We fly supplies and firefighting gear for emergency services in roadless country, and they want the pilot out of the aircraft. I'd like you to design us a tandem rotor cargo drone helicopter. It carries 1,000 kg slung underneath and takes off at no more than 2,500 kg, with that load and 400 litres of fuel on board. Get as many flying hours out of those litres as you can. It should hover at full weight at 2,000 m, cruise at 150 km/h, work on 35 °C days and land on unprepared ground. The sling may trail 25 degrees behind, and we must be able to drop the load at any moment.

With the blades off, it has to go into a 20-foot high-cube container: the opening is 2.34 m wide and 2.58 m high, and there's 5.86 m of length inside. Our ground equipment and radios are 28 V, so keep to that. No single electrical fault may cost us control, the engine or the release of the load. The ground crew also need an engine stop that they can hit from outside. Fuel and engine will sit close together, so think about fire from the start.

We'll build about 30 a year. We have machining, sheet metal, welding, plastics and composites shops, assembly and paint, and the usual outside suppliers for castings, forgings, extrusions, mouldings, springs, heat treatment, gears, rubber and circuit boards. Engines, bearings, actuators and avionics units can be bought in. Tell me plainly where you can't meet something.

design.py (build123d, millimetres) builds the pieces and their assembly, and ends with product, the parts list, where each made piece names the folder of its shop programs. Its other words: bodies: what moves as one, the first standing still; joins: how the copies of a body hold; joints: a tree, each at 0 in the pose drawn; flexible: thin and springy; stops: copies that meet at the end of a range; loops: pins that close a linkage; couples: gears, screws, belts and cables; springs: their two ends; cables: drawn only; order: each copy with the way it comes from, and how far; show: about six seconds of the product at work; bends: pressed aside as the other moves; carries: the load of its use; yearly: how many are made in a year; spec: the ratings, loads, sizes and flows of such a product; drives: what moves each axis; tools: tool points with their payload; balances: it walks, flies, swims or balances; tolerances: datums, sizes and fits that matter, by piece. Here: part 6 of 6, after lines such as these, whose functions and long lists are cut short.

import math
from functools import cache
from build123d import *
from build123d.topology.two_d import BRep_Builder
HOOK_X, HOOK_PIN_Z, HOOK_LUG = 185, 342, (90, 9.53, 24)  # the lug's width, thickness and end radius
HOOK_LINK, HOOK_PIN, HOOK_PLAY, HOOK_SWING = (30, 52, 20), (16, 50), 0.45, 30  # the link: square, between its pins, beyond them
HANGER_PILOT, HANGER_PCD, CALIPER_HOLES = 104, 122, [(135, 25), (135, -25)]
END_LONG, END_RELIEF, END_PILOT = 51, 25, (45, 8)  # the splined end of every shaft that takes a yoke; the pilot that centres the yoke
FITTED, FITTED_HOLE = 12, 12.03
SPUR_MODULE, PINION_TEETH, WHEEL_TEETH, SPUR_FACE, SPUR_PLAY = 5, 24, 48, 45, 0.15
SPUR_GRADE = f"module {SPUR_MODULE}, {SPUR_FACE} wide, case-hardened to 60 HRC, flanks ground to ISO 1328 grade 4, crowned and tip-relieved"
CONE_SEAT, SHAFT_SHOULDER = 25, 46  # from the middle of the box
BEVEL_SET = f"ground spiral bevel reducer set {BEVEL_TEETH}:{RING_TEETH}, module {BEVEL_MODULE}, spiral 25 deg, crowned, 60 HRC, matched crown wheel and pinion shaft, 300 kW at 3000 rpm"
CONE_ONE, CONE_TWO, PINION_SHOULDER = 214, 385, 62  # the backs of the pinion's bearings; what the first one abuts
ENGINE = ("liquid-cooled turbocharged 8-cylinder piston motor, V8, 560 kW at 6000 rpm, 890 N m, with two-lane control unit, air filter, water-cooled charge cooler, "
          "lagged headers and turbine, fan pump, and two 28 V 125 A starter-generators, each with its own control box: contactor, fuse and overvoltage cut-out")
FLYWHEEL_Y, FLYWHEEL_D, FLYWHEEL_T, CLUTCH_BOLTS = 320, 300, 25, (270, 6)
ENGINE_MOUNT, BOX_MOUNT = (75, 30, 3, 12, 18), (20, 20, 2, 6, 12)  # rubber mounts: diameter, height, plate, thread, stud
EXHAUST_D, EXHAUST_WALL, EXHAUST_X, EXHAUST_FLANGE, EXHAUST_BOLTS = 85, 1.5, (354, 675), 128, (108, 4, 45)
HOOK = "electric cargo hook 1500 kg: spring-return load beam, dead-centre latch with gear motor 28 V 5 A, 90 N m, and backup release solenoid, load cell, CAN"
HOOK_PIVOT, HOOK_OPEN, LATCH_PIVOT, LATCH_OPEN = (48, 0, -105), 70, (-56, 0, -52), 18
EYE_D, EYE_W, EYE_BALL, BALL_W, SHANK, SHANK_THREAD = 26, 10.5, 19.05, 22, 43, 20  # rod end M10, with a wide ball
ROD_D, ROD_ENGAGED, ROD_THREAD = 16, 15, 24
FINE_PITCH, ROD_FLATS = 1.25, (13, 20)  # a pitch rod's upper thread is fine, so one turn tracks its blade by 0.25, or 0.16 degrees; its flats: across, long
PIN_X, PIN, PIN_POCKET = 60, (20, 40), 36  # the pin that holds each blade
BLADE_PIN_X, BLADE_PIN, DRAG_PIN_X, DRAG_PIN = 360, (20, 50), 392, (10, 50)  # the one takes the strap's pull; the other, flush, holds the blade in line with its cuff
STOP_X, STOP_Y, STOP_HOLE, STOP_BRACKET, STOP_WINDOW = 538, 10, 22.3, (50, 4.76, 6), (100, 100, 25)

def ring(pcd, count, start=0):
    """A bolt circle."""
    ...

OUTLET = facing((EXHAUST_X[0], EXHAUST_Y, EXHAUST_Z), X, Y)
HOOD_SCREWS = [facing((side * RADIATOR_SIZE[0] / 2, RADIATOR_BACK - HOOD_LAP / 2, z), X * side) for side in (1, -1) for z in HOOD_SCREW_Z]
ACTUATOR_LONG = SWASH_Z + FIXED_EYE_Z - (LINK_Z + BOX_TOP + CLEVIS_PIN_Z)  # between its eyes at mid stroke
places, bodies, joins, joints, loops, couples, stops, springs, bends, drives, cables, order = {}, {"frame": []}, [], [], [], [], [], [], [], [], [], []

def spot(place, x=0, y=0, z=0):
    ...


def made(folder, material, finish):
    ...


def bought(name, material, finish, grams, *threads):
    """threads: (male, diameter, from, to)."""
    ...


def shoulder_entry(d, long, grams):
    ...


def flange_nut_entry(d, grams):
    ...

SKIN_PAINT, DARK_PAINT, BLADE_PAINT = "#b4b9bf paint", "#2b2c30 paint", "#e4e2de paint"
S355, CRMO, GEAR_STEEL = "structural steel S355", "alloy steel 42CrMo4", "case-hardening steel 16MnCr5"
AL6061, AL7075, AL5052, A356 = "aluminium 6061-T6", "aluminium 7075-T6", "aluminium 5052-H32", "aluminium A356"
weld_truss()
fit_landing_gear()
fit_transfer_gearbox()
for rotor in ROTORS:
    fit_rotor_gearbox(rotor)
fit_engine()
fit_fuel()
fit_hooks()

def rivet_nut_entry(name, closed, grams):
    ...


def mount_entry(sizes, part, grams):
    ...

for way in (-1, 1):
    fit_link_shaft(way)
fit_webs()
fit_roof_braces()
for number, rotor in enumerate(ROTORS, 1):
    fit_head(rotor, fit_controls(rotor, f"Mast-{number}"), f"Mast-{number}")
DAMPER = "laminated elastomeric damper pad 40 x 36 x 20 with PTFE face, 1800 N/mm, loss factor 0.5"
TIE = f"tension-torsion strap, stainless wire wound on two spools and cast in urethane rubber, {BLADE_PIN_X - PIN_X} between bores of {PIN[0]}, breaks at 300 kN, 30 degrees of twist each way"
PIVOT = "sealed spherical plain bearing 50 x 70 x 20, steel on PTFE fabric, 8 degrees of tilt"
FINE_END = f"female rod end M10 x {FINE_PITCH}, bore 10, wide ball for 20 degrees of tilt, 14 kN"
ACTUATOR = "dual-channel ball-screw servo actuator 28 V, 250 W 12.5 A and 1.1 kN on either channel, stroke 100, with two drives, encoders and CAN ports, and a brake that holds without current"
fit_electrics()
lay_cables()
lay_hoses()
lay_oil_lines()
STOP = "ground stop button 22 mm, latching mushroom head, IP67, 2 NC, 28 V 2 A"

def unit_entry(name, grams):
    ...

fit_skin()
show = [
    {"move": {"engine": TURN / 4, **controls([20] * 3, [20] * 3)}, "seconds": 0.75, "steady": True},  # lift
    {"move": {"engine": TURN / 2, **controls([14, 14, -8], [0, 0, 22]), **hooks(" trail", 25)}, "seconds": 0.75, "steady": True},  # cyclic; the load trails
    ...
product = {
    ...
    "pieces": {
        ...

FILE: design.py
        "Skid starboard": made("skid_starboard", AL7075, "#a3a5a8 paint"),
        "Wheel lug": made("wheel_lug", AL6061, "#a3a5a8 paint"),
        "Skid plug": made("skid_plug", AL6061, "aluminium"),
        "Transfer case": made("transfer_case", AL6061, "#7d8a92 paint"),
        "Transfer cover": made("transfer_cover", AL6061, "#7d8a92 paint"),
        "Output shaft": made("output_shaft", GEAR_STEEL, "ground steel"),
        "Idler shaft": made("idler_shaft", GEAR_STEEL, "ground steel"),
        "Input pinion": bought(f"spur pinion shaft, {PINION_TEETH} teeth, {SPUR_GRADE}", GEAR_STEEL, "ground steel", 5150, (False, 12, (0, 0, SHAFT_SHOULDER + END_LONG), (0, 0, SHAFT_SHOULDER + END_LONG - 24))),
        "Transfer wheel": bought(f"spur gear with splined bore, {WHEEL_TEETH} teeth, {SPUR_GRADE}", GEAR_STEEL, "ground steel", 8500),
        "Drive yoke": made("drive_yoke", CRMO, "blackened steel"),
        "Yoke cap": made("yoke_cap", CRMO, "blackened steel"),
        "Tube yoke": made("tube_yoke", AL6061, "aluminium"),
        "Engine spool": made("engine_spool", CRMO, "blackened steel"),
        "Inner link tube": made("inner_link_tube", AL6061, "aluminium"),
        "Outer link tube": made("outer_link_tube", AL6061, "aluminium"),
        "Hanger stub": made("hanger_stub", CRMO, "blackened steel"),
        "Hanger housing": made("hanger_housing", AL6061, "aluminium"),
        "Brake disc": made("brake_disc", "stainless steel 420", "stainless steel"),
        "Rotor case": made("rotor_case", A356, "#7d8a92 paint"),
        "Bottom cover": made("bottom_cover", A356, "#7d8a92 paint"),
        "Mast sleeve": made("mast_sleeve", AL6061, "#7d8a92 paint"),
        "Pinion cartridge": made("pinion_cartridge", AL7075, "aluminium"),
        "Pinion spacer": made("pinion_spacer", CRMO, "steel"),
        "Seal carrier": made("seal_carrier", AL7075, "aluminium"),
        "Bevel pinion": bought(BEVEL_SET, GEAR_STEEL, "ground steel", 4900, (False, 12, (0, 0, CONE_TWO - 1 + END_LONG), (0, 0, CONE_TWO - 1 + END_LONG - 24))),
        "Ring gear": bought(BEVEL_SET, GEAR_STEEL, "ground steel", 24000),
        "Gear hub": made("gear_hub", CRMO, "steel"),
        "Mast": made("mast", CRMO, "blackened steel"),
        "Mast spacer": made("mast_spacer", CRMO, "steel"),
        "Mast washer": made("mast_washer", CRMO, "steel"),
        "Bearing 30210 cup": bought("taper roller bearing 30210, 50 x 90 x 21.75", "bearing steel 100Cr6", "ground steel", 178),
        "Bearing 30210 cone": bought("taper roller bearing 30210, 50 x 90 x 21.75", "bearing steel 100Cr6", "ground steel", 362),
        "Bearing 30310 cup": bought("taper roller bearing 30310, 50 x 110 x 29.25", "bearing steel 100Cr6", "ground steel", 412),
        "Bearing 30310 cone": bought("taper roller bearing 30310, 50 x 110 x 29.25", "bearing steel 100Cr6", "ground steel", 838),
        "Bearing 32310 cup": bought("taper roller bearing 32310, 50 x 110 x 42.25", "bearing steel 100Cr6", "ground steel", 620),
        "Bearing 32310 cone": bought("taper roller bearing 32310, 50 x 110 x 42.25", "bearing steel 100Cr6", "ground steel", 1230),
        "Bearing 33013 cup": bought("taper roller bearing 33013, 65 x 100 x 27", "bearing steel 100Cr6", "ground steel", 250),
        "Bearing 33013 cone": bought("taper roller bearing 33013, 65 x 100 x 27", "bearing steel 100Cr6", "ground steel", 500),
        "Hanger bearing outer ring": bought("sealed ball bearing 6210-2RS, 50 x 90 x 20", "bearing steel 100Cr6", "ground steel", 280),
        "Hanger bearing inner ring": bought("sealed ball bearing 6210-2RS, 50 x 90 x 20", "bearing steel 100Cr6", "ground steel", 180),
        "Yoke seal": bought("rotary shaft seal 65 x 80 x 8, type A, FKM", "rubber", "black rubber", 40),
        "Mast seal": bought("rotary shaft seal 50 x 72 x 8, type A, FKM", "rubber", "black rubber", 37),
        "Disc pack": bought("laminated disc pack for a four-bolt coupling, 116 bolt circle, 1400 N m", "stainless steel", "stainless steel", 370),
        "Fitted screw 12x25": shoulder_entry(FITTED, 25, 48),
        "Fitted screw 12x30": shoulder_entry(FITTED, 30, 52),
        "Brake caliper": bought("electric rotor brake caliper 28 V 3 A, for a 6.35 disc", "aluminium", "#8a1c18 paint", 1500, *[(False, 8, (x, y, -5), (x, y, 15)) for x, y in CALIPER_HOLES]),
        "Breather": bought("gearbox breather M12", "brass", "brass", 35, (True, 12, (0, 0, 0), (0, 0, -7))),
        "Hose tail": bought("straight hose tail M12, bore 6, with its clip", "brass", "brass", 22, (True, 12, (0, 0, 0), (0, 0, -7))),
        "Oil cooler": bought("gearbox oil cooler 6 kW with tank, electric pump, filter, fan, and chip, pressure and heat sensors, 28 V 4 A and CAN from either of two inputs", "aluminium", "#1d1e20 paint", 4800),
        "Shim 90": bought("shim ring 70 x 90 x 0.5, steel, DIN 988", "steel", "steel", 10),
        "Shim 100": bought("shim ring 80 x 100 x 0.5, steel, DIN 988", "steel", "steel", 11),
        "Shim 110": bought("shim ring 90 x 110 x 0.5, steel, DIN 988", "steel", "steel", 12),
        "Cartridge O-ring": bought("O-ring 120 x 3, FKM", "rubber", "black rubber", 5),
        "Sight plug": bought("oil sight plug M20", "brass", "brass", 45, (True, 20, (0, 0, 0), (0, 0, -14))),
        "Rigging plug": bought("hexagon screw plug M12 with sealing ring", "steel", "zinc steel", 20, (True, 12, (0, 0, 0), (0, 0, -9))),
        "Speed pickup": bought("gear tooth speed sensor M12, Hall, 28 V", "stainless steel", "stainless steel", 50, (True, 12, (0, 0, 0), (0, 0, -20))),
        "Exhaust pipe": made("exhaust_pipe", "stainless steel 304", "stainless steel"),
        "Exhaust flange": made("exhaust_flange", "stainless steel 304", "stainless steel"),
        "Outlet hood": made("outlet_hood", AL5052, "aluminium"),
        "Hood lid": made("hood_lid", AL5052, "aluminium"),
        "Firewall": made("firewall", "stainless steel 304", "stainless steel"),
        "Firewall web": made("firewall_web", "stainless steel 304", "stainless steel"),
        "Tunnel sleeve": made("tunnel_sleeve", "stainless steel 304", "stainless steel"),
        "Tunnel end": made("tunnel_end", "stainless steel 304", "stainless steel"),
        "Fuel tank": made("fuel_tank", "HDPE", "#26282a plastic"),
        "Tank gasket": made("tank_gasket", "rubber NBR", "black rubber"),
        "Tank strap": made("tank_strap", "stainless steel 304", "stainless steel"),
        "Strap plate": made("strap_plate", S355, "zinc steel"),
        "Tank floor": made("tank_floor", AL5052, "aluminium"),
        "Tank buffer": made("tank_buffer", "rubber NBR", "black rubber"),

        "Engine": bought(ENGINE, "aluminium", "cast aluminium", 246000, *[(False, 8, spot(OUTLET, x, y), spot(OUTLET, x, y, -16)) for x, y in ring(*EXHAUST_BOLTS)]),
        "Crankshaft": bought(ENGINE, "steel", "steel", 42000, *[(False, 10, (x, y, 0), (x, y, FLYWHEEL_T)) for x, y in ring(*CLUTCH_BOLTS)]),
        "Clutch": bought("centrifugal clutch with sprag freewheel and coupling flange, 1200 N m, engages at 2200 rpm", "steel", "blackened steel", 14000),
        "Engine mount foot": mount_entry(ENGINE_MOUNT, "foot", 118),
        "Engine mount rubber": mount_entry(ENGINE_MOUNT, "rubber", 120),
        "Engine mount top": mount_entry(ENGINE_MOUNT, "top", 112),
        "Radiator": bought("aluminium cooling pack 690 x 900, coolant and charge-water cores for 350 kW, with guarded hydraulic fan 600 mm, 6 m3/s, 22 kW, and its oil tank", "aluminium", "#1d1e20 paint", 48000, *[(False, 6, place.position, spot(place, z=-10)) for place in HOOD_SCREWS]),
        "Firewall ferrule": bought("stainless firewall ferrule for a 25 mm hole, bore 16, with intumescent packing", "stainless steel", "stainless steel", 18),
        "Harness ferrule": bought("stainless firewall ferrule for a 68 mm hole, bore 60, with intumescent packing", "stainless steel", "stainless steel", 49),
        "Fuel pump": bought("in-tank fuel pump 28 V 6 A, 250 l/h, with level sender and shut-off valve that closes without current", "stainless steel", "stainless steel", 1000),
        "Filler": bought("fuel filler neck 40 mm, with elbow, sealed cap and rollover vent valve", "aluminium", "#8a1c18 paint", 450),
        "Tank vent": bought("flanged fuel tank vent with rollover valve, for 12 mm hose", "aluminium", "aluminium", 200),
        "Tank sump": bought("flanged fuel tank sump with drain valve and stub for 38 mm hose", "aluminium", "aluminium", 260),
        "Exhaust jacket": bought("clip-on exhaust insulation jacket for 85 mm pipe, silica fibre in stainless foil, 220 long, 1000 C", "stainless steel", "stainless steel", 350),
        "Rivet nut": rivet_nut_entry("blind rivet nut M5, flat head, sheet 0.5-3, steel", False, 2),
        "Sealed rivet nut": rivet_nut_entry("blind rivet nut M5, closed end, flat head, wall 3-5.5, steel", True, 3.5),
        "Cargo hook": bought(HOOK, "aluminium", "#24262a paint", 2000),
        "Load beam": bought(HOOK, "stainless steel", "stainless steel", 380),
        "Hook latch": bought(HOOK, "stainless steel", "stainless steel", 130),
        "Hook pin": shoulder_entry(*HOOK_PIN, 126),
        "Swash guide": made("swash_guide", AL7075, "grey anodised aluminium"),
        "Swash ball": made("swash_ball", "phosphor bronze", "bronze"),
        "Ball seat": made("ball_seat", AL7075, "grey anodised aluminium"),
        "Fixed ring": made("fixed_ring", AL7075, "aluminium"),
        "Turning ring": made("turning_ring", AL7075, "aluminium"),
        "Fixed star": made("fixed_star", AL7075, "aluminium"),
        "Turning star": made("turning_star", AL7075, "aluminium"),
        "Anchor collar": made("anchor_collar", AL7075, "aluminium"),
        "Drive collar": made("drive_collar", AL7075, "aluminium"),
        "Scissor link": made("scissor_link", AL7075, "aluminium"),
        "Scissor arm": made("scissor_arm", "stainless steel 303", "stainless steel"),
        "Clevis": made("clevis", AL7075, "aluminium"),
        "Pitch rod": made("pitch_rod", "stainless steel 303", "stainless steel"),
        "Front hub": made("front_hub", CRMO, "blackened steel"),
        "Rear hub": made("rear_hub", CRMO, "blackened steel"),
        "Mast cap": made("mast_cap", CRMO, "blackened steel"),
        "Hub clamp bush": bought("flush keyless clamp sleeve 50 x 72 x 20, 6 sunk screws M5, 800 N m", "steel", "blackened steel", 310),
        "Hub pin": shoulder_entry(*PIN, 200),
        "Blade pin": shoulder_entry(*BLADE_PIN, 226),
        "Pivot sleeve": made("pivot_sleeve", CRMO, "blackened steel"),
        "Pivot bearing outer ring": bought(PIVOT, "bearing steel", "ground steel", 160),
        "Pivot bearing inner ring": bought(PIVOT, "bearing steel", "chrome", 134),
        "Blade strap": {**bought(TIE, "rubber", "black rubber", 480), "flexible": True},
        "Horn ring": made("horn_ring", AL7075, "aluminium"),
        "Cuff": made("cuff", A356, "#1f2024 paint"),
        "Lag damper": {**bought(DAMPER, "rubber", "black rubber", 60), "flexible": True},
        "Blade root": made("blade_root", AL7075, BLADE_PAINT),
        "Blade spar": made("blade_spar", AL6061, BLADE_PAINT),
        "Blade skin": made("blade_skin", AL5052, BLADE_PAINT),
        "Blade core": made("blade_core", "foam", "white plastic"),
        "Edge strip": made("edge_strip", AL6061, BLADE_PAINT),
        "Blade tip": made("blade_tip", "PA12", BLADE_PAINT),
        "Balance weight": made("balance_weight", "brass C360", "brass"),
        "Swash bearing outer ring": bought("sealed slim four-point contact ball bearing, 150 x 176 x 13", "bearing steel", "ground steel", 270),
        "Swash bearing inner ring": bought("sealed slim four-point contact ball bearing, 150 x 176 x 13", "bearing steel", "ground steel", 194),
        "Shoulder screw": shoulder_entry(8, 30, 19),
        "Circlip": bought("external circlip DIN 471, 70 x 2.5", "spring steel", "blackened steel", 22),
        "Rod end": bought("female rod end M10, bore 10, wide ball for 20 degrees of tilt, 14 kN", "steel", "zinc steel", 55, (False, 10, (0, 0, -SHANK), (0, 0, SHANK_THREAD - SHANK))),
        "Rod end ball": bought("female rod end M10, bore 10, wide ball for 20 degrees of tilt, 14 kN", "bearing steel", "chrome", 19),
        "Fine rod end": {**bought(FINE_END, "steel", "zinc steel", 55), "threads": [{"male": False, "d": 10, "pitch": FINE_PITCH, "from": [0, 0, -SHANK], "to": [0, 0, SHANK_THREAD - SHANK]}]},
        "Fine rod end ball": bought(FINE_END, "bearing steel", "chrome", 19),
        "Actuator": bought(ACTUATOR, "aluminium", "#3d4352 paint", 2700),
        "Actuator rod": bought(ACTUATOR, "steel", "chrome", 380, (True, 10, (0, 0, ACTUATOR_LONG - SHANK - 8), (0, 0, ACTUATOR_LONG - SHANK + ROD_ENGAGED))),
        "Actuator ball": bought(ACTUATOR, "bearing steel", "chrome", 19),
        "Shelf": made("shelf", AL5052, "aluminium"),
        "Avionics tray": made("avionics_tray", AL5052, "aluminium"),
        "Avionics lid": made("avionics_lid", AL5052, "aluminium"),
        "Power board": made("power_board", "FR4", "green"),
        "Flight computer": made("flight_computer", "FR4", "green"),
        "Box mount foot": mount_entry(BOX_MOUNT, "foot", 7),
        "Box mount rubber": mount_entry(BOX_MOUNT, "rubber", 6),
        "Box mount top": mount_entry(BOX_MOUNT, "top", 6),
        "Box grommet": {**bought("grommet for a 50 mm hole, bore 42, 2.3 mm panel", "rubber", "black rubber", 9), "flexible": True},
        "Battery": bought("aircraft battery LiFePO4 26.4 V 20 Ah, 400 A, with protection and thermistor, and M8 studs for starter and bus, each with its contactor and fuse, 250 A and 125 A", "aluminium", "#2f5a8c paint", 5800),
        "Radio": unit_entry("data link radio 28 V 0.6 A, with antenna", 300),
        "Radar altimeter": unit_entry("radar altimeter 24 GHz, 28 V 0.3 A", 350),
        "Camera": unit_entry("load camera 28 V 0.2 A", 320),
        "Satellite antenna": bought("GNSS antenna with receiver, 5 V 0.15 A, M8 stud", "ABS", "white plastic", 160, (True, 8, (0, 0, 0), (0, 0, -14))),
        "Stop button": {**bought(STOP, "PA6", "red plastic", 28), "threads": [{"male": True, "d": 22, "pitch": 1.5, "from": [0, 0, -13], "to": [0, 0, -0.5]}]},
        "Stop contacts": {**bought(STOP, "PA6", "grey plastic", 32), "threads": [{"male": False, "d": 22, "pitch": 1.5, "from": [0, 0, -14], "to": [0, 0, -STOP_BRACKET[1]]}]},
        "Harness clip": bought("cushioned harness clip 60 mm, band 20 wide, M8", "stainless steel", "black rubber", 42),
        "Standoff": {"bought": "STANDOFF M4x10"},
        "Clinch nut M4": {"bought": "CLINCH M4"},
        "Clinch nut M6": {"bought": "CLINCH M6"},
        "Cap screw M6x12": {"bought": "ISO4762 M6x12"},
        "Cap screw M6x16": {"bought": "ISO4762 M6x16"},
        "Cap screw M6x20": {"bought": "ISO4762 M6x20"},
        "Cap screw M6x35": {"bought": "ISO4762 M6x35"},
        "Cap screw M6x40": {"bought": "ISO4762 M6x40"},
        "Cap screw M8x20": {"bought": "ISO4762 M8x20"},
        "Cap screw M8x25": {"bought": "ISO4762 M8x25"},
        "Cap screw M8x30": {"bought": "ISO4762 M8x30"},
        "Cap screw M8x40": {"bought": "ISO4762 M8x40"},
        "Cap screw M10x25": {"bought": "ISO4762 M10x25"},
        "Cap screw M10x40": {"bought": "ISO4762 M10x40"},
        "Cap screw M10x45": {"bought": "ISO4762 M10x45"},
        "Cap screw M12x25": {"bought": "ISO4762 M12x25"},
        "Cap screw M12x30": {"bought": "ISO4762 M12x30"},
        "Cap screw M14x50": {"bought": "ISO4762 M14x50"},
        "Hex bolt M8x70": {"bought": "ISO4017 M8x70"},
        "Hex bolt M8x75": {"bought": "ISO4017 M8x75"},
        "Hex bolt M10x75": {"bought": "ISO4017 M10x75"},
        "Hex bolt M16x40": {"bought": "ISO4017 M16x40"},
        "Button screw M4x8": {"bought": "ISO7380 M4x8"},
        "Button screw M5x12": {"bought": "ISO7380 M5x12"},
        "Button screw M5x16": {"bought": "ISO7380 M5x16"},
        "Button screw M5x20": {"bought": "ISO7380 M5x20"},
        "Button screw M6x8": {"bought": "ISO7380 M6x8"},
        "Lock nut M8": {"bought": "ISO7040 M8"},
        "Lock nut M10": {"bought": "ISO7040 M10"},
        "Lock nut M16": {"bought": "ISO7040 M16"},
        "Flange nut M10": flange_nut_entry(10, 12),
        "Flange nut M12": flange_nut_entry(12, 20),
        "Flange nut M16": flange_nut_entry(16, 47),
        "Jam nut M10": {"bought": "ISO4035 M10"},
        "Fine jam nut M10": {"bought": f"ISO4035 M10x{FINE_PITCH}"},
        "Dowel 8x24": {"bought": "ISO2338 8x24"},
        "Dowel 8x80": {"bought": "ISO2338 8x80"},
        "Dowel 10x50": {"bought": "ISO2338 10x50"},
        "Dowel 12x30": {"bought": "ISO2338 12x30"},
    },
    "bodies": bodies,
    "joins": joins,
    "joints": joints,
    "loops": loops,
    "couples": couples,
    "stops": stops,
    "springs": springs,
    "bends": bends,
    "drives": drives,
    "tools": [{"on": f"Load beam-{k}", "at": [side * HOOK_X, 0, HOOK_PIN_Z - HOOK_LINK[1] + HOOK_PIVOT[2]], "payload_kg": 1000} for k, side in ((1, 1), (2, -1))],
    "carries": [{"on": ["Load beam-1", "Load beam-2"], "newtons": 9810}],
    "balances": True,
    # Supply: two 28 V buses, A on the port power board and B on the starboard one, each with its own battery (26.4 V, 20 Ah, 400 A), which feeds it
    # through a 125 A fuse, 25 mm2 leads and screw terminals. A second pair of 25 mm2 leads, fused at both ends, joins each battery to its own
    # starter-generator, through the contactor in that one's control box: they carry 150 A to start and up to 125 A after it, pass no board, and a fault on one bus opens only that one.
    # Each bus, 111 A at most and 65 A while both work, feeds and commands on its own CAN: one channel of all six actuators (12.5 A, 15 A fuses; both channels
    # together give the peak force, and with neither the brake holds), one lane of the engine control (8 A), one input of all three oil coolers (4 A each),
    # its own fuel pump (6 A), its own hook and the other's backup release (5 A), and all three flight computers (3 A). Bus B also feeds the rotor brake (3 A).
    # Actuators, hooks, brake, coolers and engine carry their own drivers and encoders; one cable brings each its supply and CAN from its fused socket. The fan is hydraulic.
    # Each flight computer is on both buses and makes 5 V (1 A) and 3.3 V (0.3 A). Number 1 reads the rear speed pickup, the rear antenna, a radio and the camera;
    # number 3 the front pickup, the front antenna, the other radio and the radar altimeter; number 2 votes, and all share their data on CAN.
    # Each contact of the stop button holds one board's relay, on a fuse of its own, which feeds that board's fuel pump and engine lane: pressed, the engine stops,
    # but no single fault stops it. Actuators and oil pumps stay powered while the rotors run down. In flight the ground station stops the engine by data link.
    "cables": cables,
    "order": order,
    "show": show,
    # The dowel holes of each of these pairs are reamed through both pieces, clamped together
    "tolerances": {"together": [["Blade root", "Blade spar"], ["Cuff", "Blade root"], ["Transfer case", "Transfer cover"]]},
    "spec": {"grams": 1160000, "volts": 28},
}
